**Visit note: benchtop vacuum concentrator for a contract sample-prep laboratory**

They dry down DNA and extract samples in small open tubes, and lose material when the liquid boils over. They want a centrifugal vacuum concentrator with its own cold trap and pump, all in one cabinet on the bench. With their sister sites and our dealers I expect 300 a year.

**Samples**
- At least 36 microtubes a run, 1.5 or 2 mL, spun with caps open. Tube body 10.8 mm, rim 13 mm, length about 40 mm.
- Water, ethanol and mixtures of the two.
- At least 200 g at the tube tip.
- 15 mbar or lower. No pump oil anywhere near the samples.
- Samples warmed on request, chamber up to 70 °C.

**Trap**
- -45 °C or colder in a 30 °C room.
- Holds 500 mL of liquid before emptying.

**Place**
- Bench 750 mm deep, with a 750 mm gap between neighbouring instruments.
- A shelf hangs 700 mm above the bench; the lid must open fully under it.
- Staff load sitting down, so the edge they reach over may be 320 mm above the bench at most.
- 70 kg at most, ready to run.
- 120 V, 60 Hz, 12 A at most, through their IEC C19 leads.

**Use and safety**
- The lid stays locked until the rotor has stopped, and can still be freed in a power cut. Locked, it resists a 100 N pull at its handle.
- Opening takes 40 N at most, with one hand.
- A full load spilt in the chamber must not reach the drive.
- The rotor and the vessel that collects the solvent come out for washing without tools.
- IEC 61010-2-020 applies.

Processes and suppliers are open.

# The design

## What a tube and a vacuum ask for

At 15 mbar water boils at about 13 °C, so a modest vacuum is enough if heat keeps reaching the liquid. A four-pole induction motor gives about 1,650 rpm on 60 Hz, or 173 rad/s. For 200 g the tube tip must then run at a radius of 66 mm or more. One missing tube of 3 g at 80 mm pulls with 0.003 × 0.08 × 173² = 7 N, 27.5 times a second. The air on a lid sealed at a radius of 113 mm weighs 4 kN. These loads shape the machine.

## Side by side, machinery behind

The chamber is 246 mm across, the insulated trap 248 mm, and the condensing unit 244 mm in its short direction. In one row from front to back they take 738 of the 750 mm before any wall or hose bend. With the chamber above the machinery, its 236 mm from rim to motor stands on a 235 mm condenser, far over the 320 mm loading edge. So chamber and trap stand side by side at the front, with condensing unit and pump behind. The 56 mm between chamber and trap takes the mains box, 44 mm deep and upright.

The roof steps up 43 mm behind the lid, so the hoses enter through the face of the step. They bend at a radius of 60 mm, because the vacuum folds them shut in tighter bends.

## Forty tubes in two rows

One row of 36 rims needs a hole circle of at least 13 × 36 / 2π = 75 mm radius. Two staggered rows of 20 fit at 56.5 and 66 mm, which keeps the chamber about 17 mm smaller across. The holes lean 40°, so the tips run at 81 and 91 mm. The rotor is 6061 aluminium, 5 mm thick, turned, drilled and slotted. A cross pin drives it and a brass knob holds it, so it lifts out by hand.

## Turning the rotor through a closed wall

A shaft through the chamber floor needs a running vacuum seal that wears and meets solvent. Two discs with four magnets each pull through a 3 mm stainless plate instead. The motor gives 25 W / 173 rad/s = 0.145 N m; the coupling should slip at about 0.6 N m, an estimate to be tested. Type 304 is non-magnetic and conducts far worse than aluminium, which keeps eddy losses down.

The spindle runs in two sealed stainless bearings in a plate on the chamber floor. The room below is vented through two holes in the plate's hub, which open 20 mm above that floor, under the rotor. Forty full tubes hold 80 mL. With holes at 5 mm the bowl would keep 93 mL out of them on a level bench, but only about 70 mL on one that slopes by 2°. Up to 20 mm it holds about 530 mL. Tipped by 10°, the liquid stands 20 − 33 × tan 10° = 14.2 mm above the middle of the floor before it tops the hub, which is 33 mm in radius. That is 333 cm² × 1.42 cm = 473 mL, less 120 mL for plate, hub and rounded corner, or about 350 mL.

## Keeping the chamber still

Four 12 mm posts carry the chamber, and nuts at their feet level it. On posts alone I estimate its sway near 23 Hz, too close to 27.5 Hz. The lid seal therefore has a skirt, squeezed between chamber and deck, that ties the two together and closes the gap against spills. That should lift the sway to about 70 Hz. A weak mode of the whole cabinet remains near 30 Hz, closer still to 27.5 Hz; it has to be measured, and stiffer or softer feet must move it away before release.

## A lid that lets heat in

Tubes in vacuum take little heat from a warm wall. A 150 W wall heater therefore works with a 150 W halogen lamp that shines in from above, and the lid needs a window. Acrylic would suffer from ethanol and lamp heat. Glass 10 mm thick, resting at 113 mm radius, sees 1.21 × 0.101 × (113/10)² = 16 MPa. Toughened glass bears 120 MPa, which leaves room for heat stress.

A pane fixed in the frame would need hinges and seal in perfect line. This one floats between foam gaskets, settles on the seal and follows it down 1.2 mm under vacuum.

A sprung bolt catches a steel loop under the lid. The board draws it only when a Hall sensor finds the magnets at rest. A relay fed through lid switch and bolt contact cuts motor, heater and lamp. In a power cut a screwdriver reaches the bolt through a plugged hole.

## Freezing the vapour where it can be washed out

Vapour frozen straight onto a fixed cold well cannot be taken to the sink, so a glass flask stands in the well. Dry, 1 mm of air between them would cost 55 W × 0.001 / (0.02 × 0.08) = 34 K. Two litres of ethanol fill the gap instead.

The price is buoyancy: the flask displaces 2.6 L, so it lifts with 2.6 × 0.79 × 9.81 − 8.5 = 12 N. A foam cover snaps 2.8 mm under a rubber rim and holds it down.

The condensing unit moves about 80 W at -50 °C. The 20 mm foam sleeve leaks about 25 W. The remaining 55 W freezes about 70 g of water an hour, so the trap can take up a full load in a little over an hour.

## Making 300 a year

Cabinet, brackets and lid are sheet, cut by laser or turret punch and folded with an inside radius of one thickness. None of these pieces needs a tool of its own.

The chamber is sand cast in A356 and machined inside and on its seats. From solid, 17 kg of aluminium would become 4.5 kg. Its wall leaves 12.9 mm behind the port faces for 12 mm threads, and its 14 mm floor, thickened there by the bowl's corner fillet, takes the posts' 13 mm blind holes. It is PTFE coated inside.

The well is spun from 1 mm stainless, which asks for a rounded corner and an open mouth. Rim and seal are moulded rubber. The flask is lathe-worked borosilicate, which asks for round ends and an even wall.

## What is bought

The main bought units are the condensing unit, a two-head diaphragm pump (32 L/min, 9 mbar, no oil), motor, valves, sensors, relays, 12 V supply, torque hinges, lock, lamp, fan, the cut and toughened glass, hoses and fittings.

## Order of assembly

The rear rails, duct and cleats are welded to the chassis, except for the upper cross rail, which is welded to the top. Condensing unit, trap, mains box and pump go in from above. The chamber is built with its drive and posts on the bench and lowered in. The top follows with board and lock already fitted, then front panel, flask, hoses and rear panel. Seal and rotor go in, and the lid is hinged on last.

## Check against the brief

- **Tubes:** met, 40.
- **Acceleration:** met at 1,650 rpm, 247 g in the inner row and 276 g in the outer. Whether this keeps the samples from boiling over must be tried with their liquids.
- **15 mbar:** to be tested; the pump reaches 9 mbar, less leaks and hose losses.
- **No oil:** met, the diaphragm pump runs without any.
- **70 °C:** to be tested; 300 W is fitted, with cut-outs at 100 °C for the wall heater and 130 °C for the lamp.
- **Trap at -45 °C in a 30 °C room:** to be tested.
- **500 mL:** met, about 0.9 L below the inlet tube's mouth.
- **Bench and gap:** met, 643 mm deep over screw heads and 640 mm wide over switch and exhaust hose; 110 mm of the gap remain for the mains plug and for air.
- **Shelf:** met, the handle sweeps up to 608 mm.
- **Loading edge:** met, 284 mm.
- **Mass:** about 63 kg with the bath, an estimate to be weighed.
- **Current:** ratings add up to about 900 W, or 7.5 A at a power factor of 1. The motors have a lower one and draw more current per watt, so their rated currents must be added up; running and starting current to be tested.
- **C19 lead:** met, the inlet is a C20.
- **Lock and release:** provided, to be tested. A 100 N pull puts 100 × 304 / 245 = 124 N on the bolt, also to be tested.
- **Opening force:** (6 N m of hinge friction + about 3.5 N m of weight) / 0.304 m = 31 N, to be measured. For one-handed opening the board must hold the bolt back after the key is let go, which isn't shown yet.
- **Spill:** met with the rotor at rest, on a level bench or one that slopes by up to 10°. Whether splashes reach the two vent holes in mid-run has to be tested.
- **Washing without tools:** met, knob, hose connectors and trap cover come off by hand.
- **IEC 61010-2-020:** to be tested, above all whether chamber and glass lid contain a bursting rotor.

Some weak spots stay open. The cover has no handle; two fingers hook into a recess, and I expect a pull of 20 to 30 N, to be tested. Rotor and knob are hot after a heated run, so a label on the lid carries the hot-surface sign and tells users to let both cool or wear gloves. The control board has no guard against reversed supply leads, so it needs a protection diode before release, and the wiring must be checked at assembly.

Ethanol vapour from bath and exhaust can catch fire. The exhaust hose ends 15 mm outside the cabinet, so the laboratory must be asked for an extraction point, and sparks and hot surfaces near the vapour must be assessed before release.

I won't release the machine until a spill in mid-run has been tested.

design.py (build123d, millimetres) builds the pieces and their assembly, and ends with product, the parts list, where each made piece names the folder of its shop programs. Its other words: bodies: what moves as one, the first standing still; joins: how the copies of a body hold; joints: a tree, each at 0 in the pose drawn; stops: copies that meet at the end of a range; couples: gears, screws, belts and cables; followers: pushed along until they touch; springs: their two ends; cables: drawn only; order: each copy with the way it comes from, and how far; show: about six seconds of the product at work; tube: a soft hose that may be pinched shut; pushed: stays until it is moved on; yearly: how many are made in a year; spec: the ratings, loads, sizes and flows of such a product; turn: leaves its place by turning; aside: pushed off its place meanwhile; fills: oil, gas, sand, potting or vacuum in a vessel, not drawn. Part 1 of 3:

FILE: design.py
from math import atan, cos, degrees, hypot, radians, sin, sqrt, tan
from build123d import *

# Cabinet: front at x = 0, right side at y = 0
DEPTH, WIDTH, T = 640, 620, 2
BASE = 15  # height of the feet
FLOOR, NOSE, DECK, ROOF = BASE + T, BASE + 205, BASE + 260, BASE + 303
CHIN, SLOPE_X, STEP_X, ROOF_X, LIP = 31, 55, 363, 375, 22
BACK = DEPTH - 10  # outer face of the recessed rear panel
RAIL_W, RAIL_T, POST_W = 12, 6, 20
SLOT_W, SLOT_L, SLOT_PITCH, SLOT_ROW = 4.8, 50, 9.6, 54.5
SIDE_VENTS, SIDE_VENT_X, SIDE_VENT_Z = (21, 4), 484, BASE + 147
REAR_VENTS, REAR_VENT_Z = (61, 2), BASE + 230
RAIL_Y, RAIL_Z = (103, 310, 517), (BASE + 57, BASE + 237)
INLET_CUT, ROCKER_CUT, ROCKER_TABS, GROMMET_HOLE, ROOF_HOLE, RELEASE_HOLE = (32, 24), (27.5, 11), (-10.5, -3.5, 3.5, 10.5), 30, 25, 8
CONDENSER_W, CONDENSER_H, CONDENSER_Y, DUCT_L = 200, 235, -152, 54
PLATE = (77, 50, 0.5)
CLEAT_LEG, CLEAT_L, CLEAT_HOLE = 24, 30, 14
BOX_L, BOX_H, BOX_D = 292, 146, 42  # holds the mains parts off the floor and under a roof
# Mains switch: z = 0 is the wall's outer face; each pole has a sprung plunger on a see-saw blade
PIVOT_Z, ROCKER_TILT, POLE_Y, STEM_W, STEM_L, SPRING_SEAT = 1, 8, (-2.6, 2.6), 4.8, 12, 1
SPRING_D, SPRING_WIRE, SPRING_L, PLUNGER_R = 2.4, 0.35, 6, 1.2
FULCRUM_Z, BLADE_TILT, BLADE_T, BLADE_W, BLADE_H, BLADE_HALF, CRADLE_HALF = -14.5, 10, 0.6, 3.8, 6, 7.5, 3.7
PLUNGER_REACH = ((PIVOT_Z - FULCRUM_Z) * cos(radians(BLADE_TILT)) - BLADE_T - PLUNGER_R) / cos(radians(ROCKER_TILT + BLADE_TILT)) + PLUNGER_R
# Chamber and drive: z = 0 is the chamber's floor
CX, CY, LEDGE, RIM_Z = 213, 471, 85, 90
BOWL_R, LIP_R, OUTER_R, WALL_R, WALL_TOP, TAPER, BOWL_FILLET, UNDERSIDE = 108, 110.5, 116, 123, 80, 5, 18, -14
HUB_R, HUB_BORE, HUB_Z = 65, 80, -38
PORT_R, PORT_Z, PORT_ANGLES, SPOT_FACE = 119, 55, (0, 28, 52), 28
GROOVE_R, GROOVE_W, GROOVE_DEEP = 45, 4, 2.3
SEAL_R, SEAL_H, SEAL_GROOVE = 118, 9, (LIP_R - 0.8, 2.5)
SPIGOT_R, DECK_HOLE_R = 113.5, 116.5  # the seal's skirt is squeezed between the two
CLOSURE_T, MAGNET_GAP, BRACKET_H = 3, 2, 33
POST_D, POST_R, POST_STUD, POST_GAP, POST_TAIL = 12, 98, 10, 10, 21
POST_L = DECK - LEDGE + UNDERSIDE - FLOOR - POST_GAP
DISC_D, DISC_T, DISC_H, MAGNET_R, POCKET_D, POCKET_DEEP, SET_Z, FLAT = 70, 10, 26, 22, 20.1, 5, 16, 4
BEARING_Z, BEARING_W, SHOULDER, PIN_Z, SPINDLE_TOP = -10, 8, 24, 26.5, 54
ROTOR_R, ROTOR_FLAT, ROTOR_H, ROTOR_T, ROTOR_ANGLE = 76, 46, 20, 5, 40
TUBE_HOLE, TUBE_ROWS, TUBE_COUNT = 11, (56.5, 66), 20  # holes for 1.5 and 2 ml tubes
DRIVE_SLOT, SLOT_LEAD, PIN_HOLE, KNOB_D, KNOB_H = (3.3, 5), 0.8, 2.98, 22, 20
# Lid: about the chamber's axis, z = 0 is the underside of its frame
LT, FRAME_T, LID_GAP, LID_H, LID_FRONT, LID_NOSE, LID_REAR, LID_HALF = 1.5, 2, 3, 20, -156, 16, 135, 139
WINDOW, PANE, PANE_T, GASKET_T, TAB = 242, 252, 10, 5, (14, 110)
PANE_Z = FRAME_T + 2.8  # as the vacuum pulls it down; vented, it lies 1.2 higher
HOOD_X, HOOD_Y, HOOD_L, HOOD_W, HOOD_H, HOOD_LEAN = -30, 44, 196, 90, 55, 10
LAMP_X, LAMP_Z, REFLECTOR_L, REFLECTOR_H, FAN_X, FAN_H, FAN_BORE = -19, 20, 124, 42, 17, 25, 76
HINGE_X, HINGE_Z, OPEN, BAR_SIZE, BUSH_HOLE = CX + LID_REAR + 5, DECK + LID_GAP + LID_H, 134.7, (3, 240, 12), (12.7, 11.4)
STRIKE_X, STRIKE_Y, STRIKE_R, STRIKE_Z, STRIKE_D, STRIKE_TOP = 108, 358, 10, DECK - 16, 4, DECK + 9
STRIKE_SLOT, TONGUE, LATCH_PLAY = (36, 8), (6, 12), 0.5
HOT_LABEL = (50, 80, 0.2)
LEVER_HINGE, LEVER_REACH, LEVER_FREE, LEVER_PRESSED = Pos(-11.5, 8.2, 5.15), 45, 6.89, 5.8  # of the lid switch; the shut lid presses it by 5.8 degrees
# Trap: about its own axis, z = 0 is the deck
TX, TY, WELL_R, WELL_H, WELL_FLANGE, WELL_BEND = 203, 168, 95, 200, 112, 6
WELL_TOP, WELL_GASKET_T = -T - 3, 4  # foam keeps the cold flange off the deck
COVER_R, COVER_TOP, COVER_EDGE, COVER_BOTTOM, COVER_HOLE, COVER_SLOT, TRAP_RIM_R, TRAP_RIM_H = 91, 8, 2, -25, 56, 20, 102, 6
CATCH_R, CATCH_Z = COVER_R + 3, COVER_BOTTOM + 8  # the cover's foot snaps under the rim and holds the floating flask down
COIL_D, COIL_WALL, COIL_PITCH, COIL_TURNS, COIL_BEND, COIL_GRIP, COIL_Z, COIL_END = 8, 1, 27, 5, 20, 16, -180, 147
COIL_R = WELL_R + 0.55 + COIL_D / 2
COIL_KNEE = sqrt((COIL_R + COIL_BEND) ** 2 + COIL_GRIP ** 2 - COIL_BEND ** 2)
COIL_GAP = degrees(atan(COIL_GRIP / (COIL_R + COIL_BEND)) + atan(COIL_BEND / COIL_KNEE))
COIL_TOP = COIL_Z + COIL_PITCH * (COIL_TURNS - COIL_GAP / 180)
SLEEVE_R, SLEEVE_T, SLEEVE_GAP, CUSHION_D, CUSHION_T = 104, 20, 3, 100, 3
SLEEVE_H, LAGGING_D, PIPE_BEND = DECK - FLOOR + WELL_TOP - 1, 28, 16
FLASK_R, FLASK_WALL, FLASK_ROUND, FLASK_Z = 75, 4, 45, CUSHION_T - WELL_H - 1
FLASK_H = COVER_BOTTOM - FLASK_Z
NECK_D, NECK_WALL, NECK_OFF, NECK_BEND, NECK_RISE, NECK_RUN, DIP_Z = 13, 1.8, 18, 20, 20, 21, 70
OUT_Z, IN_Z, HOSE_Z, DROOP = 24, 60, 21, 8  # heights of the two connectors and of the pump hose, fall of the inlet hose
HOSE_D, HOSE_BORE, FITTING_BORE, STUB, DOGLEG_X, OUT_Y, IN_Y = 22, 13, 9.5, 12, 335, 85, 288
HOSE_BEND = 60  # in tighter bends the vacuum folds the hose shut
# Control board
BOARD, BOARD_T, BOARD_DROP, PANEL_Y, LCD_X, LCD_HEADER = (200, 56), 1.6, 12, 490, -45, (-13, 15.5)
KEY_X, KEY_HOLE, OVERLAY = (20, 38, 56, 74), 15, (212, 62, 0.2)
PLUGS = {"vacuum sensor": (-82, -22), "bleed valve": (-69, -22), "isolation valve": (-56, -22), "thermistor": (-30, -22), "12 V in": (-17, -22),
         "motor relay": (20, -22), "pump relay": (33, -22), "heat relay": (46, -22), "lamp relay": (-43, -22), "lid switch": (59, -22), "lock": (74, -22),
         "interlock relay": (65, 22), "speed sensor": (29, 22), "imbalance sensor": (47, 22)}
PLUG_PITCH = dict.fromkeys(PLUGS, 2.5) | {"12 V in": 3.96, "thermistor": 2, "lid switch": 3, "interlock relay": 2}  # these four are each of a series of their own
BOARD_HOLES = [(x, y) for x in (-94, 5, 94) for y in (-22, 22)]
PITCH, CLINCH_HOLE, M6_ROOT, M6_DEEP, RELIEF = {3: 0.5, 4: 0.7, 5: 0.8, 6: 1, 8: 1.25}, {3: 4.2, 4: 5.4, 5: 6.4}, 2.3, 13, 2

UP, DOWN, FRONT, REAR, RIGHT, LEFT = (0, 0, 1), (0, 0, -1), (-1, 0, 0), (1, 0, 0), (0, -1, 0), (0, 1, 0)
CUT, FLIP = Mode.SUBTRACT, Rot(180, 0, 0)


def facing(way, *point, x=None):
    return Plane(point, x_dir=x, z_dir=way).location


def grid(dx, dy, z=0):
    return [Pos(i * dx / 2, j * dy / 2, z) for i in (-1, 1) for j in (-1, 1)]


def polar(r, z, *angles):
    return [Rot(0, 0, a) * Pos(r, 0, z) for a in angles]


def within(frame, places, turn=Location()):
    return [frame * p * turn for p in places]


def behind(screws, grip):
    return within(Location(), screws, Pos(0, 0, -grip) * FLIP)


# Middle planes of the folded pieces
TOP_LINE = [(1.5 * T, NOSE - LIP), (1.5 * T, NOSE + T), (SLOPE_X, DECK - T / 2), (STEP_X, DECK - T / 2), (ROOF_X, ROOF - T / 2), (DEPTH, ROOF - T / 2)]
FRONT_LINE = [(2 * CHIN, BASE - T / 2), (CHIN, BASE - T / 2), (T / 2, BASE + CHIN - T), (T / 2, NOSE)]
SHELL_Z = LID_H - LT / 2
SHELL_LINE = [(LID_FRONT, FRAME_T + 1), (LID_FRONT + LID_NOSE, SHELL_Z), (LID_REAR - LT / 2, SHELL_Z), (LID_REAR - LT / 2, 0)]
HOOD_HALF = [(HOOD_L / 2 - HOOD_LEAN, HOOD_H - LT / 2), (HOOD_L / 2, LT / 2), (HOOD_L / 2 - 17, LT / 2)]
HOOD_LINE = [(-x, z) for x, z in HOOD_HALF[::-1]] + HOOD_HALF

# Frames of the units; a screw's place faces the way of its head
CHAMBER, TRAP, LID = Pos(CX, CY, DECK - LEDGE), Pos(TX, TY, DECK), Pos(CX, CY, DECK + LID_GAP)
HOOD = LID * Pos(HOOD_X, HOOD_Y, LID_H)
REFLECTOR = LID * Pos(LAMP_X, HOOD_Y, LID_H - LT)
HOLDER = facing(FRONT, REFLECTOR_L / 2 + 1.5, 0, LAMP_Z, x=LEFT)
LAMP_PROBE = facing(FRONT, -REFLECTOR_L / 2 - 2.5, 0, LAMP_Z + 6, x=LEFT)
FAN = Pos(FAN_X, 0, HOOD_H)
HOOD_BUSH = facing((HOOD_H - LT, 0, HOOD_LEAN), HOOD_L / 2 - HOOD_LEAN / 4, 0, (HOOD_H + LT) / 4, x=LEFT) * Pos(0, 0, LT / 2)
SLOPE = facing((-1, 0, 1), (1.5 * T + SLOPE_X) / 2, PANEL_Y, (NOSE + DECK + T / 2) / 2, x=RIGHT) * Pos(0, 0, T / 2)
PCB = SLOPE * Pos(0, 0, -BOARD_DROP - BOARD_T)
STEP_WAY = Vector(DECK - ROOF, 0, ROOF_X - STEP_X).normalized()
GROMMETS = [facing(STEP_WAY, (STEP_X + ROOF_X) / 2, y, (DECK + ROOF - T) / 2) * Pos(0, 0, T / 2) for y in (OUT_Y, IN_Y)]
ROOF_GROMMET = Pos(ROOF_X + 22, CY + HOOD_Y, ROOF)
CLIP, CLIP_EAR = ROOF_GROMMET * Pos(70, 65, -T) * FLIP * Rot(0, 0, 90), Pos(11.5, 0, 2.4)
INLET, ROCKER, LABEL = (facing(RIGHT, x, 0, BASE + z, x=REAR) for x, z in ((551, 21), (489, 21), (305, 55)))
PIVOT = Pos(0, 0, PIVOT_Z)
STEMS = [Pos(0, y) * Rot(0, -ROCKER_TILT, 0) * FLIP for y in POLE_Y]
SPRINGS, PLUNGERS = (within(ROCKER * PIVOT, STEMS, Pos(0, 0, z)) for z in (SPRING_SEAT, SPRING_SEAT + SPRING_L))
BLADES = [ROCKER * Pos(0, y, FULCRUM_Z) * Rot(0, BLADE_TILT, 0) for y in POLE_Y]
COOLER, PUMP = Pos(SIDE_VENT_X - 8, 240, FLOOR), Pos(498, 530, FLOOR)
BOX = facing(LEFT, 188, 302, FLOOR + BOX_H / 2, x=FRONT)
SUPPLY, BLOCK, INTERLOCK = BOX * Pos(97, 8) * Rot(0, 0, 90), BOX * Pos(-85, -30), BOX * Pos(5, -30)
RELAYS = [BOX * Pos(29 - 47 * i, 30) * Rot(0, 0, 90) for i in range(4)]  # motor, pump, wall heat, lamp
FUSE = Pos(BACK - 20, 140, FLOOR) * Rot(0, 0, 90)  # behind the rear panel
FUSE_SEAT = facing(REAR, 0, 0, 13)
PUMP_IN, PUMP_OUT = Pos(-75, 0, 160), facing(LEFT, 103, 46, 145)
EXHAUST = facing(LEFT, (PUMP * PUMP_OUT).position.X, WIDTH, (PUMP * PUMP_OUT).position.Z)
BRACKET = CHAMBER * Pos(0, 0, HUB_Z - CLOSURE_T)
MOTOR = BRACKET * Pos(0, 0, -BRACKET_H)
DISCS = [CHAMBER * Pos(0, 0, HUB_Z + MAGNET_GAP), BRACKET * Pos(0, 0, -MAGNET_GAP) * FLIP]
ROTOR = CHAMBER * Pos(0, 0, SHOULDER)
PORTS = within(Location(), polar(PORT_R, PORT_Z, *PORT_ANGLES), Rot(0, 90, 0))  # vacuum, bleed, gauge
PROBES = within(Location(), polar(85, UNDERSIDE, -90, 180, 0, 90), FLIP)  # cut-out, temperature, earth, imbalance
SPEED, SPEED_DEEP = Rot(0, 0, 60) * Pos(HUB_R, 0, HUB_Z + 11) * Rot(0, 90, 0), 17  # blind: the sensor feels the magnets through the hub's wall
POSTS = within(Location(), polar(POST_R, UNDERSIDE, 45, 135, 225, 315), FLIP)
MAGNETS = polar(MAGNET_R, 0, 45, 135, 225, 315)
SET_SCREW = facing(REAR, FLAT + 8, 0, SET_Z)
TUBES = [Rot(0, 0, 360 / TUBE_COUNT * (i + row / 2)) * Pos(r, 0, ROTOR_H + (r - ROTOR_FLAT) * tan(radians(ROTOR_ANGLE))) * Rot(0, -ROTOR_ANGLE, 0)
         for row, r in enumerate(TUBE_ROWS) for i in range(TUBE_COUNT)]
SAMPLES = within(ROTOR, TUBES[TUBE_COUNT::TUBE_COUNT // 2], Pos(0, 0, 0.25))
HINGES = [Pos(HINGE_X, CY + y, HINGE_Z) for y in (-100, 100)]
HINGE_BAR = Pos(CX + LID_REAR - LT, CY, HINGE_Z - 9.5)
BUFFERS = [Pos(CX - 140, CY + y, DECK) * FLIP for y in (-100, 100)]
LATCH_Y = STRIKE_Y - 5.15  # face of the latch bracket that carries the lid switch
GLASS_STOPS = [HINGE_BAR * facing(REAR, -BAR_SIZE[0], y, -1) for y in (-35, 35)]  # the pane stands on these when the lid is open
BOLT_Z = STRIKE_Z - sqrt((STRIKE_R - STRIKE_D / 2) ** 2 - (TONGUE[0] / 2) ** 2) + LATCH_PLAY + TONGUE[1] / 2
LOCK = facing(LEFT, STRIKE_X, LATCH_Y - T, BOLT_Z, x=REAR)
# The shut lid holds the lever 1.5 past its switching point, three times the play of the latch
SWITCH = facing(RIGHT, STRIKE_X - LEVER_REACH - LEVER_HINGE.position.X, LATCH_Y + 10.3, STRIKE_Z - STRIKE_R - STRIKE_D / 2 - 10, x=REAR)
LEVER = SWITCH * LEVER_HINGE * Rot(0, 0, -LEVER_PRESSED)
SLOT = Pos(STRIKE_X - 1, STRIKE_Y, DECK)
RELEASE = SLOPE * Pos(PANEL_Y - LATCH_Y + 41, 15)  # a screwdriver, held level, levers the bolt back by its collar
STRIKE_LEGS = [Pos(STRIKE_X - CX + x, STRIKE_Y - CY) for x in (-STRIKE_R, STRIKE_R)]
NECKS = [TRAP * Pos(0, NECK_OFF, OUT_Z), TRAP * Pos(-NECK_OFF, 0, IN_Z) * Rot(0, 0, 90)]
CONNECTORS = [neck * Pos(NECK_BEND + NECK_RUN - 3, 0, 0) * Rot(0, 90, 0) * Rot(0, 0, turn) for neck, turn in zip(NECKS, (180, DROOP - 90))]
SIDE_BARB = facing(REAR, 20, 0, 26, x=RIGHT)
VALVE = PUMP * PUMP_IN
BARBS = [CONNECTORS[0] * Pos(0, 0, 21), CONNECTORS[1] * SIDE_BARB, CHAMBER * PORTS[0] * Pos(0, 0, 7), VALVE * Pos(0, 0, 32), PUMP * PUMP_OUT]
CROSS_L, CROSS_RISE = hypot(TY + NECK_OFF - OUT_Y, OUT_Z - HOSE_Z), degrees(atan((OUT_Z - HOSE_Z) / (TY + NECK_OFF - OUT_Y)))
DOGLEG = Pos(DOGLEG_X, OUT_Y, DECK + HOSE_Z) * Rot(CROSS_RISE, 0, 0)
ELBOWS, CROSS = [DOGLEG, DOGLEG * Pos(0, CROSS_L) * Rot(0, 0, 180)], DOGLEG * Rot(-90, 0, 0)
ELBOW_ARM = 11.5

FEET = within(Pos(DEPTH / 2 + 25, WIDTH / 2, BASE), grid(DEPTH - 110, WIDTH - 140) + [Location()])
DRAINS = [Pos(STRIKE_X, STRIKE_Y, FLOOR), Pos(TX + COIL_END - 12, TY, FLOOR)]  # under the strike's slot and the cold pipes
# Cleats on the side walls: the top is bolted to four, the front panel to two
WALLS = ((T + CLEAT_HOLE, 0), (WIDTH - T - CLEAT_HOLE, 180))
TOP_CLEATS = [Pos(x, y, z - T) * Rot(0, 0, turn) for x, z in ((120, DECK), (ROOF_X + 25, ROOF)) for y, turn in WALLS]
FRONT_CLEATS = [facing(FRONT, T, y, NOSE - 50, x=UP) * Rot(0, 0, turn) for y, turn in WALLS]
TOP_STUDS, CORNER_SCREWS = within(Location(), TOP_CLEATS, Pos(0, 0, T) * FLIP), within(Location(), FRONT_CLEATS, Pos(0, 0, T))
# Earth studs: for the inlet alone, for the bonds, and of top, front, rear, lid, mains box, lamp hood and reflector
STUDS = [Pos(600, 34, BASE), Pos(341, 420, BASE), Pos(ROOF_X + 30, 400, ROOF) * FLIP, facing(REAR, 0, 360, 120), facing(FRONT, BACK, 448, 100), HOOD * Pos(-68, 28, -LT),
         BOX * Pos(-30, -52, -T), HOOD * Pos(-74, -26, HOOD_H) * FLIP, REFLECTOR * Pos(-42, 0, REFLECTOR_H - 0.5)]
STUD_GRIPS = [T] * 5 + [LT, T, LT, 1]
CLIP_STUD = CLIP * Pos(CLIP_EAR.position.X, 0, -T)
RAILS = [Pos(BACK - T, WIDTH / 2, z) for z in (FLOOR + RAIL_W / 2, ROOF - T - RAIL_W / 2)]
SIDE_RAILS = [Pos(BACK - T, y, sum(RAIL_Z) / 2) for y in (T + RAIL_W / 2, WIDTH - T - RAIL_W / 2)]
RAIL_L, SIDE_RAIL_L = WIDTH - 2 * (T + RAIL_W + 2), 260
RAIL_HOLES = [facing(REAR, 0, y - WIDTH / 2, 0) for y in RAIL_Y]
SIDE_RAIL_HOLES = [facing(REAR, 0, 0, z - sum(RAIL_Z) / 2) for z in RAIL_Z]
REAR_SCREWS = [rail * p * Pos(0, 0, T) for rails, ps in ((RAILS, RAIL_HOLES), (SIDE_RAILS, SIDE_RAIL_HOLES)) for rail in rails for p in ps]
FRONT_SCREWS = [facing(FRONT, 0, y, NOSE - LIP / 2) for y in RAIL_Y]
CHIN_SCREWS = [facing(DOWN, CHIN + 19, y, BASE - T) for y in (103, 250, 517)]
UNDER = Pos(0, 0, -T) * FLIP
COOLER_HOLES, PUMP_HOLES, SUPPLY_HOLES = grid(220, 340), grid(160, 100), grid(74, 62)
COOLER_SCREWS, PUMP_SCREWS, SUPPLY_SCREWS = (within(u, h, UNDER) for u, h in ((COOLER, COOLER_HOLES), (PUMP, PUMP_HOLES), (SUPPLY, SUPPLY_HOLES)))
POST_NUTS = within(CHAMBER, POSTS, Pos(0, 0, POST_L + POST_GAP + T))  # they set the seal level with the lid glass
EARS = [Pos(x, 0, 3) for x in (-23.8, 23.8)]
BLOCK_EARS = [Pos(x, 0, 3) for x in (-40, 40)]
EAR_SCREWS, FUSE_SCREWS = [u * p for u in RELAYS + [INTERLOCK] for p in EARS] + within(BLOCK, BLOCK_EARS), within(FUSE, EARS)
BOX_SCREWS = [BOX * facing(RIGHT, x, -BOX_H / 2 - T, 22) for x in (-110, 110)]
INLET_HOLES = [Pos(x, 0, 4) for x in (-21, 21)]
PLATE_SCREWS = polar(48, 5, 45, 135, 225, 315)
CLOSURE_SCREWS = within(Location(), polar(58, 0, 30, 150, 210, 330), FLIP)
MOTOR_HOLES = within(Location(), grid(42, 42))
HINGE_HOLES = [Pos(0, y, DECK + 3 - HINGE_Z) for y in (-31.5, 31.5)]
LEAF_HOLES = [facing(REAR, -2, y, HINGE_BAR.position.Z - HINGE_Z) for y in (-10, 10)]
HINGE_SCREWS, LEAF_SCREWS = ([h * p for h in HINGES for p in ps] for ps in (HINGE_HOLES, LEAF_HOLES))
BAR_HOLES = within(HINGE_BAR.inverse(), LEAF_SCREWS, Pos(0, 0, -3 - LT))
FRAME_SCREWS = within(Location(), grid(254, 140) + [Pos(0, y) for y in (-130.5, 130.5)], FLIP)
HOOD_HOLES, FAN_HOLES, REFLECTOR_HOLES = grid(HOOD_L - 22, 50), grid(71.5, 71.5), grid(100, 78)
HOLDER_HOLES = [Pos(x, 0) * FLIP for x in (-7, 7)]
LOCK_HOLES, SWITCH_HOLES = [Pos(s * 8, 0) for s in (-1, 1)], [Pos(s * 11.1, -s * 5.15) * FLIP for s in (-1, 1)]
SWITCH_SCREWS = within(SWITCH, SWITCH_HOLES)


def rod(d, z0, z1, mode=Mode.ADD):
    with Locations((0, 0, (z0 + z1) / 2)):
        Cylinder(d / 2, z1 - z0, mode=mode)


def slab(length, width, z0, z1, x=0, y=0, mode=Mode.ADD):
    with Locations((x, y, (z0 + z1) / 2)):
        Box(length, width, z1 - z0, mode=mode)


def holes(places, d, depth):
    with Locations(*places):
        rod(d, -depth, 0, CUT)


def tapped(places, d, depth):
    """Blind thread, with its tap drill two pitches deeper."""
    holes(places, d, depth)
    holes(places, d - PITCH[d], depth + 2 * PITCH[d])


def strip(line, t, radius=None):
    """Section of folded sheet about its middle line; the inside radius is one thickness."""
    with BuildSketch() as section:
        with BuildLine():
            FilletPolyline(*line, radius=radius or 1.5 * t)
        trace(line_width=t)
    return section.sketch


def turned(*profile):
    """Body of revolution from (r, z) corners; a third number rounds the corner."""
    with BuildPart() as body:
        with BuildSketch(Plane.XZ) as half:
            Polygon(*[p[:2] for p in profile], align=None)
            for r, z, radius in (p for p in profile if len(p) == 3):
                fillet(half.vertices().sort_by_distance((r, z, 0))[0], radius)
        revolve(axis=Axis.Z)
    return body.part


def ring(d, bore, z0, z1):
    return turned((bore / 2, z0), (d / 2, z0), (d / 2, z1), (bore / 2, z1))


def pipe(points, d, bore, radius):
    with BuildPart() as body:
        with BuildLine() as path:
            FilletPolyline(*points, radius=radius)
        with BuildSketch(Plane(path.line @ 0, z_dir=path.line % 0)):
            Circle(d / 2)
            if bore:
                Circle(bore / 2, mode=CUT)
        sweep(path=path.line)
    return body.part


def point(place, x=0, y=0, z=0):
    return (place * Pos(x, y, z)).position


def vents(x, z, columns, rows, mode=Mode.ADD):
    with Locations((x, z)):
        with GridLocations(SLOT_PITCH, SLOT_ROW, columns, rows):
            SlotOverall(SLOT_L, SLOT_W, rotation=90, mode=mode)


def octagon(across, mode=Mode.ADD):
    RegularPolygon(across / 2, 8, major_radius=False, rotation=22.5, mode=mode)


# ---- Cabinet

def make_chassis():
    start, bend = CHIN + T, BASE + 2 * T
    with BuildSketch() as side:
        Polygon((CHIN - 2 * T, bend), *FRONT_LINE[2:], *TOP_LINE[1:], (DEPTH, bend), align=None)
        add(strip(TOP_LINE[1:], T), mode=CUT)
        add(strip(FRONT_LINE, T), mode=CUT)
        with Locations((0, NOSE - LIP / 2 + 3)):
            Rectangle(4.4 * T, LIP + 6, mode=CUT)  # clears the lip of the top
    with BuildPart() as chassis:
        with BuildSketch(Plane.YZ.offset(start)):
            add(strip([(T / 2, bend + 1), (T / 2, BASE + T / 2), (WIDTH - T / 2, BASE + T / 2), (WIDTH - T / 2, bend + 1)], T))
        extrude(amount=DEPTH - start)
        with BuildSketch(Plane.XZ, Plane.XZ.offset(T - WIDTH)):
            add(side.faces().sort_by(SortBy.AREA)[-1])
        extrude(amount=T, dir=LEFT)
        for place, size in ((INLET, INLET_CUT), (ROCKER, ROCKER_CUT)):
            with Locations(place):
                slab(*size, -T, 0, mode=CUT)
        holes(within(INLET, INLET_HOLES), CLINCH_HOLE[3], 4 + T)
        holes([EXHAUST], GROMMET_HOLE, T)
        holes([p * FLIP for p in FEET], CLINCH_HOLE[5], T)
        holes(COOLER_SCREWS + POST_NUTS + DRAINS, 6.6, T)
        holes(PUMP_SCREWS, 5.5, T)
        holes(BOX_SCREWS, 4.5, T)
        holes(FUSE_SCREWS + CHIN_SCREWS, CLINCH_HOLE[4], 3 + T)
        holes([p * FLIP for p in STUDS[:2]], 4, T)
        with BuildSketch(Plane.XZ):
            vents(SIDE_VENT_X, SIDE_VENT_Z, *SIDE_VENTS)
        extrude(amount=-WIDTH, mode=CUT)
    return chassis.part


def make_top():
    with BuildPart() as top:
        with BuildSketch(Plane.XZ):
            add(strip(TOP_LINE, T))
        extrude(amount=-WIDTH)
        with Locations(SLOPE):
            slab(72, 25, -T, 0, x=LCD_X, mode=CUT)  # display
        holes([SLOPE * Pos(x, 0) for x in KEY_X], KEY_HOLE, T)
        holes([SLOPE * Pos(p) for p in BOARD_HOLES], 4.2, T)
        holes([RELEASE], RELEASE_HOLE, T)
        holes([Pos(CX, CY, DECK)], 2 * DECK_HOLE_R, T)
        holes([TRAP], 2 * WELL_R, T)
        holes(GROMMETS, GROMMET_HOLE, T)
        holes([ROOF_GROMMET], ROOF_HOLE, T)
        holes(HINGE_SCREWS + FRONT_SCREWS, CLINCH_HOLE[4], 3 + T)
        holes([p * FLIP for p in (STUDS[2], CLIP_STUD, *TOP_STUDS)], 4, T)
        with BuildSketch(SLOT):
            SlotOverall(*STRIKE_SLOT)
        extrude(amount=-T, mode=CUT)
    return top.part


def make_front_panel():
    with BuildPart() as panel:
        with BuildSketch(Plane.XZ):
            add(strip(FRONT_LINE, T))
        extrude(amount=-WIDTH)
        holes(FRONT_SCREWS + CORNER_SCREWS + CHIN_SCREWS, 4.5, T)
        holes([STUDS[3] * FLIP], 4, T)
    return panel.part


def make_rear_panel():
    with BuildPart() as panel:
        with BuildSketch(Plane.YZ.offset(BACK)):
            with Locations((WIDTH / 2, (BASE + ROOF) / 2)):
                Rectangle(WIDTH - 2 * T - 2, ROOF - BASE - 2 * T - 2)
            with Locations(*[(p.position.Y, p.position.Z) for p in REAR_SCREWS]):
                Circle(2.25, mode=CUT)
            vents(WIDTH / 2, REAR_VENT_Z, *REAR_VENTS, CUT)
        extrude(amount=-T)
        holes([STUDS[4] * FLIP], 4, T)
    return panel.part


def make_cross_rail():
    with BuildPart() as rail:
        slab(RAIL_T, RAIL_L, -RAIL_W / 2, RAIL_W / 2, x=-RAIL_T / 2)
        holes(RAIL_HOLES, 4, RAIL_T)
    return rail.part


def make_side_rail():
    with BuildPart() as rail:
        slab(RAIL_T, RAIL_W, -SIDE_RAIL_L / 2, SIDE_RAIL_L / 2, x=-RAIL_T / 2)
        holes(SIDE_RAIL_HOLES, 4, RAIL_T)
    return rail.part


def make_rear_post():
    with BuildPart() as post:
        slab(RAIL_T, POST_W, RAIL_W / 2, ROOF - T - FLOOR - 1.5 * RAIL_W, x=-RAIL_T / 2)
    return post.part


def make_air_duct():  # one of two halves: the condenser draws through the side vents, and the wires pass below
    side, top = (CONDENSER_W + T) / 2, CONDENSER_H + T / 2
    with BuildPart() as duct:
        with BuildSketch(Plane.XZ):
            add(strip([(0, top), (side, top), (side, 40)], T))
        extrude(amount=DUCT_L / 2, both=True)
    return duct.part


def make_wall_cleat():
    wall = T / 2 - CLEAT_HOLE
    with BuildPart() as cleat:
        with BuildSketch(Plane.YZ):
            add(strip([(wall, -CLEAT_LEG), (wall, -T / 2), (CLEAT_LEG - CLEAT_HOLE, -T / 2)], T))
        extrude(amount=CLEAT_L / 2, both=True)
        holes([Location()], CLINCH_HOLE[4], T)
    return cleat.part


def make_mains_box():
    x, y = (BOX_L - T) / 2, (BOX_H - T) / 2
    with BuildPart() as box:
        for plane, half, reach in ((Plane.XZ, x, y), (Plane.YZ, y, x)):
            with BuildSketch(plane):
                add(strip([(-half, BOX_D), (-half, -T / 2), (half, -T / 2), (half, BOX_D)], T))
            extrude(amount=reach - 2 * T, both=True)
        holes(within(BOX.inverse(), EAR_SCREWS + BOX_SCREWS), CLINCH_HOLE[4], 3 + T)
        holes(within(BOX.inverse(), SUPPLY_SCREWS), 3.4, T)
        holes([BOX.inverse() * STUDS[6] * FLIP], 4, T)
    return box.part


def make_slot_collar():  # a dam against spills on the deck, which the shut lid covers
    length, width = STRIKE_SLOT
    with BuildPart() as collar:
        with BuildSketch():
            SlotOverall(length + 12, width + 12)
            SlotOverall(length + 2, width + 2, mode=CUT)
        extrude(amount=LID_GAP)
    return collar.part


def make_panel_overlay():  # seals display and keys, which are pressed through it
    with BuildPart() as overlay:
        with BuildSketch():
            RectangleRounded(*OVERLAY[:2], 4)
        extrude(amount=OVERLAY[2])
    return overlay.part


def make_rating_plate():
    with BuildPart() as plate:
        with BuildSketch():
            RectangleRounded(*PLATE[:2], 5)
        extrude(amount=PLATE[2])
    return plate.part


def make_latch_bracket():
    with BuildPart() as bracket:
        with BuildSketch(Plane.YZ.offset(STRIKE_X - 50)):
            add(strip([(LATCH_Y - 22, DECK - 1.5 * T), (LATCH_Y - T / 2, DECK - 1.5 * T), (LATCH_Y - T / 2, DECK - 50)], T))
        extrude(amount=66)
        with Locations(LOCK):
            slab(TONGUE[0] + 1, TONGUE[1] + 1, 0, T, mode=CUT)
        holes(within(LOCK, LOCK_HOLES, FLIP), 3.4, T)
        holes(SWITCH_SCREWS, CLINCH_HOLE[3], 10.3 + T)
    return bracket.part


def make_control_board():
    with BuildPart() as board:
        slab(*BOARD, 0, BOARD_T)
        holes([Pos(*p, BOARD_T) for p in BOARD_HOLES], 3.2, BOARD_T)
    return board.part


# ---- Chamber and drive

def wall_r(z):
    return WALL_R - TAPER * (LEDGE - z) / (LEDGE - UNDERSIDE)


CHAMBER_UNDER = [(HUB_R, HUB_Z), (HUB_R, UNDERSIDE, 2), (wall_r(UNDERSIDE), UNDERSIDE)]
CHAMBER_LIP = [(LIP_R, RIM_Z), (LIP_R, LEDGE), (SPIGOT_R, LEDGE), (SPIGOT_R, WALL_TOP), (wall_r(WALL_TOP), WALL_TOP)]
CHAMBER_BOWL = [(BOWL_R, RIM_Z), (BOWL_R - TAPER, 0, BOWL_FILLET), (HUB_BORE / 2 + 0.6, 0), (HUB_BORE / 2, -1), (HUB_BORE / 2, HUB_Z)]
CHAMBER_TAPS = [(within(Pos(0, 0, -5), PLATE_SCREWS), 4, 9), (within(Pos(0, 0, HUB_Z), CLOSURE_SCREWS), 5, 13), (POSTS, 6, POST_STUD + 1), (PROBES, 4, 8)]


def make_chamber():
    with BuildPart() as chamber:
        add(turned(*CHAMBER_UNDER, *CHAMBER_LIP[::-1], *CHAMBER_BOWL))
        add(ring(2 * GROOVE_R + GROOVE_W, 2 * GROOVE_R - GROOVE_W, HUB_Z, HUB_Z + GROOVE_DEEP), mode=CUT)  # for an 86 x 3 O-ring
        add(ring(2 * OUTER_R, 2 * SEAL_GROOVE[0], LEDGE, LEDGE + SEAL_GROOVE[1]), mode=CUT)  # keeps the seal on
        for places, d, depth in CHAMBER_TAPS:
            tapped(places, d, depth)
        tapped([SPEED], 8, SPEED_DEEP)
        holes([p * FLIP for p in PORTS], SPOT_FACE, 5)
        holes(PORTS[:1], 16, STUB + 4)
        holes(PORTS[1:], 10, STUB + 4)
    return chamber.part


def make_chamber_seal():
    bore, foot = LIP_R - 0.4, WALL_TOP - LEDGE  # stretched over the chamber's lip
    skirt = [(SPIGOT_R - 0.3, 0), (SPIGOT_R + 0.2, foot), (DECK_HOLE_R - 0.7, foot), (DECK_HOLE_R + 0.4, -T - 0.5), (DECK_HOLE_R + 0.4, 0)]
    return turned((SEAL_GROOVE[0] - 0.3, 0), *skirt, (SEAL_R, 0), (OUTER_R, SEAL_H, 2.8), (bore, SEAL_H, 2.8), (bore, SEAL_GROOVE[1]))


def m6_stud(tip, shoulder):
    """Chamfer, thread and relief, from the tip on."""
    s = 1 if shoulder > tip else -1
    return [(M6_ROOT, tip), (3, tip + 0.7 * s), (3, shoulder - RELIEF * s), (M6_ROOT, shoulder - RELIEF * s), (M6_ROOT, shoulder)]


def make_chamber_post():
    end = POST_L + POST_TAIL
    return turned((0, -POST_STUD), *m6_stud(-POST_STUD, 0), (POST_D / 2, 0), (POST_D / 2, POST_L), *m6_stud(end, POST_L)[::-1], (0, end))


PILOT, BEARING_TOP, CLIP_GROOVE = HUB_BORE / 2 - 0.03, BEARING_Z + 2 * BEARING_W, (27.2, 1.3)  # for a DIN 472 circlip
VENT_Z = 20  # top of the plate's hub, which also keeps spills out of the bearings
PLATE_UNDER, PLATE_OVER = [(18, -12), (18, -7), (PILOT, -7), (PILOT, 0), (55, 0)], [(33, VENT_Z), (33, 5), (55, 5)]
PLATE_BORE = [(14, VENT_Z), (14, 10), (13, 10), (13, BEARING_Z), (11, BEARING_Z), (11, -12)]  # seat for two 6000 bearings, below a wider mouth
PLATE_VENTS = polar(28, VENT_Z, 0, 180)  # the room below is pumped out through these; the rotor roofs them, and a whole load of 80 ml spilt stays below them, even on a slope
PILOT_GROOVE, PILOT_GROOVE_Z = (77, 2.8), -5  # for a 76 x 2 O-ring, which keeps spills out of that room


def make_bearing_plate():
    with BuildPart() as plate:
        add(turned(*PLATE_UNDER, *PLATE_OVER[::-1], *PLATE_BORE))
        add(ring(CLIP_GROOVE[0], 20, BEARING_TOP, BEARING_TOP + CLIP_GROOVE[1]), mode=CUT)
        add(ring(HUB_BORE, PILOT_GROOVE[0], PILOT_GROOVE_Z, PILOT_GROOVE_Z + PILOT_GROOVE[1]), mode=CUT)
        holes(PLATE_SCREWS, 4.5, 12)
        holes(PLATE_VENTS, 4.5, VENT_Z + 7)
    return plate.part


SPINDLE_END, SPINDLE_NECK, FLAT_Z, COLLAR_R, SEAT_R = -32, SHOULDER + ROTOR_H - 3, (-26, -14), 7, 5.002  # the seat is 10 k5
SPINDLE_LOW = [(4.5, SPINDLE_END), (4.985, SPINDLE_END + 0.5), (4.985, BEARING_Z - 1), (SEAT_R, BEARING_Z), (SEAT_R, BEARING_TOP), (COLLAR_R, BEARING_TOP)]
SPINDLE_HIGH = [(4, SPINDLE_NECK), (4.975, SPINDLE_NECK - 1), (4.975, SHOULDER), (COLLAR_R, SHOULDER)]


def make_spindle():
    with BuildPart() as spindle:
        add(turned((0, SPINDLE_END), *SPINDLE_LOW, *SPINDLE_HIGH[::-1], *m6_stud(SPINDLE_TOP, SPINDLE_NECK)[::-1], (0, SPINDLE_TOP)))
        slab(2, 10, *FLAT_Z, x=FLAT + 1, mode=CUT)
        holes([facing(REAR, 5, 0, PIN_Z)], PIN_HOLE, 10)
    return spindle.part


DISC_HUB = [(7, DISC_H), (7, DISC_H - 4), (12, DISC_H - 4), (12, DISC_T), (DISC_D / 2, DISC_T)]


def make_coupling_disc():
    with BuildPart() as disc:
        add(turned((5, DISC_H), *DISC_HUB, (DISC_D / 2, 0), (5, 0)))
        holes([p * FLIP for p in MAGNETS], POCKET_D, POCKET_DEEP)
        holes([SET_SCREW], 5, 10)
    return disc.part


def make_closure_plate():
    with BuildPart() as plate:
        rod(2 * HUB_R + 2, 0, CLOSURE_T)
        holes(CLOSURE_SCREWS, 5.5, CLOSURE_T)
    return plate.part


def make_motor_bracket():
    half = [(40, T / 2 - BRACKET_H), (40, -T / 2), (58, -T / 2)]
    with BuildPart() as bracket:
        with BuildSketch(Plane.XZ):
            add(strip([(-x, z) for x, z in half[::-1]] + half, T))
        extrude(amount=38, both=True)
        holes([p * FLIP for p in CLOSURE_SCREWS], 5.5, T)
        holes(within(Pos(0, 0, T - BRACKET_H), MOTOR_HOLES), 4.5, T)
        holes([Pos(0, 0, T - BRACKET_H)], 20, T)
    return bracket.part


RISE, KNEE, WEB_Z = tan(radians(ROTOR_ANGLE)), ROTOR_FLAT + ROTOR_T * tan(radians(ROTOR_ANGLE / 2)), ROTOR_H - ROTOR_T
ROTOR_TOP = ROTOR_H + (ROTOR_R - 3 - ROTOR_FLAT) * RISE
ROTOR_UNDER = [(13, 0), (13, WEB_Z - 3), (16, WEB_Z), (KNEE, WEB_Z), (ROTOR_R, WEB_Z + (ROTOR_R - KNEE) * RISE)]
ROTOR_DISH = [(ROTOR_R - 3, ROTOR_TOP), (ROTOR_FLAT, ROTOR_H), (5, ROTOR_H)]


def make_rotor():
    with BuildPart() as rotor:
        add(turned((5, 0), *ROTOR_UNDER, (ROTOR_R, ROTOR_TOP), *ROTOR_DISH))
        with Locations(*TUBES):
            rod(TUBE_HOLE, -ROTOR_T - 1, 0, CUT)
            add(turned((0, -0.6), (TUBE_HOLE / 2, -0.6), (TUBE_HOLE / 2 + 1.6, 1), (0, 1)), mode=CUT)  # lead-in
        slab(30, DRIVE_SLOT[0], 0, DRIVE_SLOT[1], mode=CUT)  # takes the drive pin
        with BuildSketch(Plane.YZ):
            Rectangle(*[(DRIVE_SLOT[0] / 2 + SLOT_LEAD) * sqrt(2)] * 2, rotation=45)  # lead-in
        extrude(amount=15, both=True, mode=CUT)
    return rotor.part


KNOB_NECK, KNOB_EDGE = [(7, 0), (7, 6), (KNOB_D / 2 - 0.5, 6), (KNOB_D / 2, 6.5)], [(KNOB_D / 2 - 0.5, KNOB_H), (KNOB_D / 2, KNOB_H - 0.5)]


def make_rotor_knob():
    with BuildPart() as knob:
        add(turned((0, 0), *KNOB_NECK, *KNOB_EDGE[::-1], (0, KNOB_H)))
        tapped([FLIP], 6, M6_DEEP)
    return knob.part

# ---- Lid. It shuts on two buffers; the glass floats between soft gaskets, so that it lies flat on the seal and follows it down

def make_lid_shell():
    front, rear, side = LID_FRONT + LID_NOSE + 2, LID_REAR - 2 * LT - 1, LID_HALF - LT / 2
    with BuildPart() as shell:
        with BuildSketch(Plane.XZ):
            add(strip(SHELL_LINE, LT))
        extrude(amount=LID_HALF - 2 * LT - 1, both=True)
        with BuildSketch(Plane.YZ.offset(front)):
            add(strip([(-side, 0), (-side, SHELL_Z), (side, SHELL_Z), (side, 0)], LT))
        extrude(amount=rear - front)
        with BuildSketch(Plane.XZ.offset(side), Plane.XZ.offset(-side)):
            Polygon((front, 0), (front, LID_H - 2 * LT - 1), (LID_FRONT + 3, LT + 1), (LID_FRONT + 3, 0), align=None)
        extrude(amount=LT / 2, both=True)
        slab(REFLECTOR_L + 12, 63, LID_H - LT, LID_H, x=LAMP_X + 2, y=HOOD_Y, mode=CUT)
        with BuildSketch(Plane.XY.offset(LID_H)):
            for row in range(4):
                with Locations((30, 10 * row - 43)):
                    with GridLocations(28, 0, 3 - row % 2, 1):
                        SlotOverall(22, 4)
        extrude(amount=-LT, mode=CUT)
        holes([p * FLIP * Pos(0, 0, LID_H) for p in FRAME_SCREWS], 4.2, LT)
        holes(within(LID.inverse() * HOOD, HOOD_HOLES), 3.4, LT)
        holes(within(Pos(LAMP_X, HOOD_Y, LID_H), REFLECTOR_HOLES), 3.4, LT)
        holes(within(LID.inverse(), LEAF_SCREWS, Pos(0, 0, -3)), 3.4, LT)
        holes([LID.inverse() * STUDS[5] * FLIP], 4, LT)
    return shell.part


def make_lid_frame():
    front, rear = LID_FRONT + 1, LID_REAR - LT - 0.5
    with BuildPart() as frame:
        with BuildSketch() as flat:
            with Locations(((front + rear) / 2, 0)):
                Rectangle(rear - front, 2 * (LID_HALF - LT - 0.5))
            with Locations((front, 0)):
                RectangleRounded(2 * TAB[0], TAB[1], 6)  # handle
            octagon(WINDOW, CUT)
        extrude(amount=FRAME_T)
        holes(FRAME_SCREWS, 3.4, FRAME_T)
        holes([p * FLIP for p in STRIKE_LEGS], 4.5, FRAME_T)
    return frame.part


def make_hinge_bar():  # spreads the torque of the hinges over the shell
    with BuildPart() as bar:
        Box(*BAR_SIZE, align=(Align.MAX, Align.CENTER, Align.CENTER))
        holes(BAR_HOLES, 3, BAR_SIZE[0])
    return bar.part


def make_warning_label():
    with BuildPart() as label:
        with BuildSketch():
            RectangleRounded(*HOT_LABEL[:2], 4)
        extrude(amount=HOT_LABEL[2])
    return label.part


def make_lid_glass():  # the vacuum bends it to 16 MPa and the lamp adds as much; toughened, it bears 120
    with BuildPart() as glass:
        with BuildSketch():
            octagon(PANE)
        extrude(amount=PANE_T)
    return glass.part


def make_glass_gasket():  # open-cell foam of 5 kPa; it seals nothing
    with BuildPart() as gasket:
        with BuildSketch():
            octagon(PANE + 2)
            octagon(WINDOW, CUT)
        extrude(amount=GASKET_T)
    return gasket.part


def make_strike():
    leg = STRIKE_TOP - STRIKE_Z
    with BuildPart() as strike:
        with BuildLine(Plane.XZ) as path:
            Line((-STRIKE_R, leg), (-STRIKE_R, 0))
            ThreePointArc((-STRIKE_R, 0), (0, -STRIKE_R), (STRIKE_R, 0))
            Line((STRIKE_R, 0), (STRIKE_R, leg))
        with BuildSketch(Plane((-STRIKE_R, 0, leg))):
            Circle(STRIKE_D / 2)
        sweep(path=path.line)
    return strike.part


def flatted(d, flats):
    with BuildSketch() as shape:
        Circle(d / 2)
        Rectangle(d + 1, flats, mode=Mode.INTERSECT)
    return shape.sketch


def make_lamp_hood():
    with BuildPart() as hood:
        with BuildSketch(Plane.XZ):
            add(strip(HOOD_LINE, LT))
        extrude(amount=HOOD_W / 2, both=True)
        holes([FAN], FAN_BORE, LT)
        holes(within(FAN, FAN_HOLES), CLINCH_HOLE[4], LT)
        holes([p * FLIP for p in HOOD_HOLES], CLINCH_HOLE[3], LT)
        holes([HOOD.inverse() * STUDS[7] * FLIP], 4, LT)
        with BuildSketch(HOOD_BUSH):
            add(flatted(*BUSH_HOLE))
        extrude(amount=-LT, mode=CUT)
    return hood.part


def make_lamp_side():
    with BuildPart() as side:
        with BuildSketch(Plane.XZ) as flat:
            Polygon(*HOOD_LINE[1:-1], align=None)
            offset(amount=-LT / 2, kind=Kind.INTERSECTION)
            fillet(flat.vertices(), LT)
            with Locations((0, HOOD_H / 2 - 2)):
                with GridLocations(7.8, 0, 20, 1):
                    SlotOverall(36, 3, rotation=90, mode=CUT)
        extrude(amount=LT / 2, both=True)
    return side.part


def make_reflector():
    half, end = [(24, REFLECTOR_H), (30, -0.5), (44, -0.5)], REFLECTOR_L / 2
    with BuildPart() as reflector:
        with BuildSketch(Plane.YZ):
            add(strip([(-y, z) for y, z in half[::-1]] + half, 1))
        extrude(amount=end, both=True)
        with BuildSketch(Plane.XZ):
            add(strip([(end - 1, REFLECTOR_H), (end + 2, REFLECTOR_H), (end + 2, LAMP_Z - 13)], 1))  # carries the lamp holder
        extrude(amount=19, both=True)
        with BuildSketch(Plane.XZ):
            add(strip([(1 - end, REFLECTOR_H), (-end - 2, REFLECTOR_H), (-end - 2, LAMP_Z - 3)], 1))  # carries the cut-out
        extrude(amount=12, both=True)
        holes([LAMP_PROBE], 4.5, 1)
        holes([Pos(HOOD_X + FAN_X - LAMP_X, 0, REFLECTOR_H + 0.5)], 32, 1)
        holes(REFLECTOR_HOLES, 3, 1)
        holes(within(HOLDER, HOLDER_HOLES, FLIP), 3.4, 1)
        holes([HOLDER], 7, 1)  # for the holder's nose, through which its leads leave
        holes([REFLECTOR.inverse() * STUDS[8] * FLIP], 4, 1)
    return reflector.part


# ---- Cold trap

def make_trap_well():  # holds 2 litres of bath fluid, up to 10 below the cover
    with BuildPart() as well:
        with BuildSketch(Plane.XZ):
            add(strip([(0, -WELL_H - 1.5), (WELL_R, -WELL_H - 1.5), (WELL_R, WELL_TOP - 0.5), (WELL_FLANGE, WELL_TOP - 0.5)], 1, WELL_BEND))
        revolve(axis=Axis.Z)
    return well.part


def make_well_gasket():  # closed-cell
    with BuildPart() as gasket:
        rod(2 * WELL_FLANGE, 0, WELL_GASKET_T)
        rod(2 * SLEEVE_R, 0, WELL_GASKET_T, CUT)
    return gasket.part


def make_evaporator_coil():
    with BuildPart() as coil:
        with BuildLine() as path:
            helix = Helix(COIL_PITCH, COIL_TOP - COIL_Z, COIL_R, center=(0, 0, COIL_Z), mode=Mode.PRIVATE).rotate(Axis.Z, COIL_GAP)
            add(helix)
            for end, side, z in ((0, -1, COIL_Z), (1, 1, COIL_TOP)):
                grip = Line(helix @ end, helix @ end + Vector(sin(radians(COIL_GAP)), side * cos(radians(COIL_GAP))) * COIL_GRIP)
                TangentArc((COIL_KNEE, 0, z), grip @ 1, tangent=FRONT)
                Line((COIL_END, 0, z), (COIL_KNEE, 0, z))
        with BuildSketch(Plane((COIL_END, 0, COIL_Z), z_dir=FRONT)):
            Circle(COIL_D / 2)
            Circle(COIL_D / 2 - COIL_WALL, mode=CUT)
        sweep(path=path.wire())
    return coil.part


def make_trap_sleeve():  # the tails of the coil leave through its seam, which is then taped
    with BuildPart() as sleeve:
        with BuildSketch(Plane.XZ.rotated((0, 0, SLEEVE_GAP / 2))):
            with Locations((SLEEVE_R, FLOOR - DECK)):
                Rectangle(SLEEVE_T, SLEEVE_H, align=Align.MIN)
        revolve(axis=Axis.Z, revolution_arc=360 - SLEEVE_GAP)
    return sleeve.part


def make_trap_base():
    with BuildPart() as base:
        rod(2 * SLEEVE_R, FLOOR - DECK, -WELL_H - 2)
    return base.part


def make_flask_cushion():
    with BuildPart() as cushion:
        rod(CUSHION_D, 0, CUSHION_T)
    return cushion.part


def make_trap_rim():
    bore, barb = COVER_R + 0.2, [(WELL_R, -T - 4), (WELL_R + 1.5, -T - 1), (WELL_R + 1.5, -T), (WELL_R, -T)]  # it hooks under the deck
    return turned((bore, CATCH_Z), (WELL_R - 1, CATCH_Z), (WELL_R, CATCH_Z + 4), *barb, (WELL_R, 0), (TRAP_RIM_R, 0),
                  (TRAP_RIM_R - 0.2, 1.5), (TRAP_RIM_R - 5, TRAP_RIM_H, 2), (CATCH_R, TRAP_RIM_H), (bore, 0))


FINGER_D, FINGER_Y, FINGER_Z = 40, -24, -5
COVER_SLOTS = [((0, NECK_OFF), (NECK_BEND + NECK_RUN, NECK_OFF)), ((-NECK_OFF, 0), (-NECK_OFF, NECK_BEND + NECK_RUN))]


def make_trap_cover():
    with BuildPart() as cover:
        add(turned((COVER_HOLE / 2, COVER_BOTTOM), (CATCH_R, COVER_BOTTOM), (CATCH_R, CATCH_Z), (COVER_R, CATCH_Z),
                   (COVER_R, COVER_TOP, COVER_EDGE), (COVER_HOLE / 2, COVER_TOP)))
        with BuildSketch():
            for a, b in COVER_SLOTS:  # it lifts over the glass necks
                SlotCenterPoint((Vector(a) + Vector(b)) / 2, b, COVER_SLOT)
        extrude(amount=-COVER_BOTTOM, both=True, mode=CUT)
        holes([Pos(0, FINGER_Y, FINGER_Z)], FINGER_D, FINGER_Z - COVER_BOTTOM)  # two fingers hook in here
    return cover.part


FLASK_ARMS = [((0, NECK_OFF), FLASK_H - FLASK_WALL, OUT_Z - NECK_BEND - NECK_RISE - FLASK_Z), ((-NECK_OFF, 0), DIP_Z, IN_Z - NECK_BEND - NECK_RISE - FLASK_Z)]


def make_trap_flask():
    r, w, h, corner = FLASK_R, FLASK_WALL, FLASK_H, FLASK_ROUND
    with BuildPart() as flask:
        add(turned((0, 0), (r, 0, corner), (r, h, corner), (0, h)))
        add(turned((0, w), (r - w, w, corner - w), (r - w, h - w, corner - w), (0, h - w)), mode=CUT)
        for at, start, end in FLASK_ARMS:  # outlet, and the inlet that dips into the cold
            with Locations(at):
                rod(NECK_D, start, end)
                rod(NECK_D - 2 * NECK_WALL, start, end, CUT)
    return flask.part


def make_glass_neck():
    return pipe([(0, 0, -NECK_BEND - NECK_RISE), (0, 0, 0), (NECK_BEND + NECK_RUN, 0, 0)], NECK_D, NECK_D - 2 * NECK_WALL, NECK_BEND)


# ---- Bought hoses and fittings

def barb(length=24):  # for hose of 13 bore
    crests = [p for z in range(0, length, 8) for p in ((6.75, z + 3), (7.4, z + 3), (6.75, z + 8))]
    return turned((0, 0), (6.75, 0), *crests, (0, length))


def hexagon(across, z0, z1):
    with BuildPart() as body:
        with BuildSketch(Plane.XY.offset(z0)):
            RegularPolygon(across / 2, 6, major_radius=False)
        extrude(amount=z1 - z0)
    return body.part


def make_outlet_connector():  # M20 x 1.5, socket for 13 tube
    with BuildPart() as body:
        rod(20, 0, 13)
        rod(23, 13, 21)
        add(Pos(0, 0, 21) * barb())
        rod(NECK_D + 0.4, 0, 8, CUT)
        rod(FITTING_BORE, 0, 45, CUT)
    return body.part


def make_inlet_connector():  # M20 x 1.5, socket for 13 tube
    with BuildPart() as body:
        rod(20, 0, 13)
        slab(22, 22, 13, 37)
        with Locations(SIDE_BARB):
            rod(22, -10, 0)
            add(barb())
            rod(FITTING_BORE, -24, 24, CUT)
        rod(NECK_D + 0.4, 0, 8, CUT)
        rod(FITTING_BORE, 0, 30, CUT)
    return body.part


def make_connector_nut():  # with its spacer
    with BuildPart() as nut:
        add(hexagon(26, -13, 11))
        add(turned((0, -13), (11, -13), (14.5, -10), (15.5, 11), (0, 11)), mode=Mode.INTERSECT)
        rod(NECK_D + 0.6, -13, 0, CUT)
        rod(20, -2.4, 11, CUT)
    return nut.part


def make_hose_elbow():
    with BuildPart() as elbow:
        add(pipe([(ELBOW_ARM, 0, 0), (0, 0, 0), (0, ELBOW_ARM, 0)], 16, FITTING_BORE, 8.5))
        with Locations(facing(REAR, ELBOW_ARM, 0, 0), facing(LEFT, 0, ELBOW_ARM, 0)):
            add(barb(16))
            rod(FITTING_BORE, 0, 16, CUT)
    return elbow.part


def make_port_fitting():
    with BuildPart() as fitting:
        rod(16, -STUB, 0)
        add(hexagon(22, 0, 7))
        add(Pos(0, 0, 7) * barb())
        rod(FITTING_BORE, -STUB, 31, CUT)
    return fitting.part


def make_hose_clamp():
    with BuildPart() as clamp:
        rod(HOSE_D + 0.8, 2, 11)
        with Locations(facing(LEFT, HOSE_D / 2 + 3.5, 0, 6.5)):
            rod(8, -7, 7)
            add(hexagon(7, -12, -7))
        rod(HOSE_D - 0.8, 0, 12, CUT)
    return clamp.part


def hose(*points):
    return pipe(points, HOSE_D, HOSE_BORE, HOSE_BEND)


def make_chamber_hose():
    port, grommet = point(BARBS[2]), GROMMETS[1]
    behind = point(grommet, z=-60)
    return hose(point(BARBS[1]), point(BARBS[1], z=38), point(grommet, z=24), behind, (behind.X, port.Y, port.Z), port)


def make_pump_hose():
    start, valve = point(ELBOWS[0], ELBOW_ARM), point(BARBS[3])
    turn = valve.X + 2 * HOSE_BEND + 5
    return hose(start, (turn, start.Y, start.Z), (turn, valve.Y, start.Z), (valve.X, valve.Y, start.Z), valve)


def make_cross_hose():
    return ring(HOSE_D, HOSE_BORE, ELBOW_ARM, CROSS_L - ELBOW_ARM)


def make_outlet_hose():
    return ring(HOSE_D, HOSE_BORE, 0, DOGLEG_X - ELBOW_ARM - point(BARBS[0]).X)


def make_exhaust_hose():
    return ring(HOSE_D, HOSE_BORE, 0, WIDTH + 15 - point(BARBS[4]).Y)
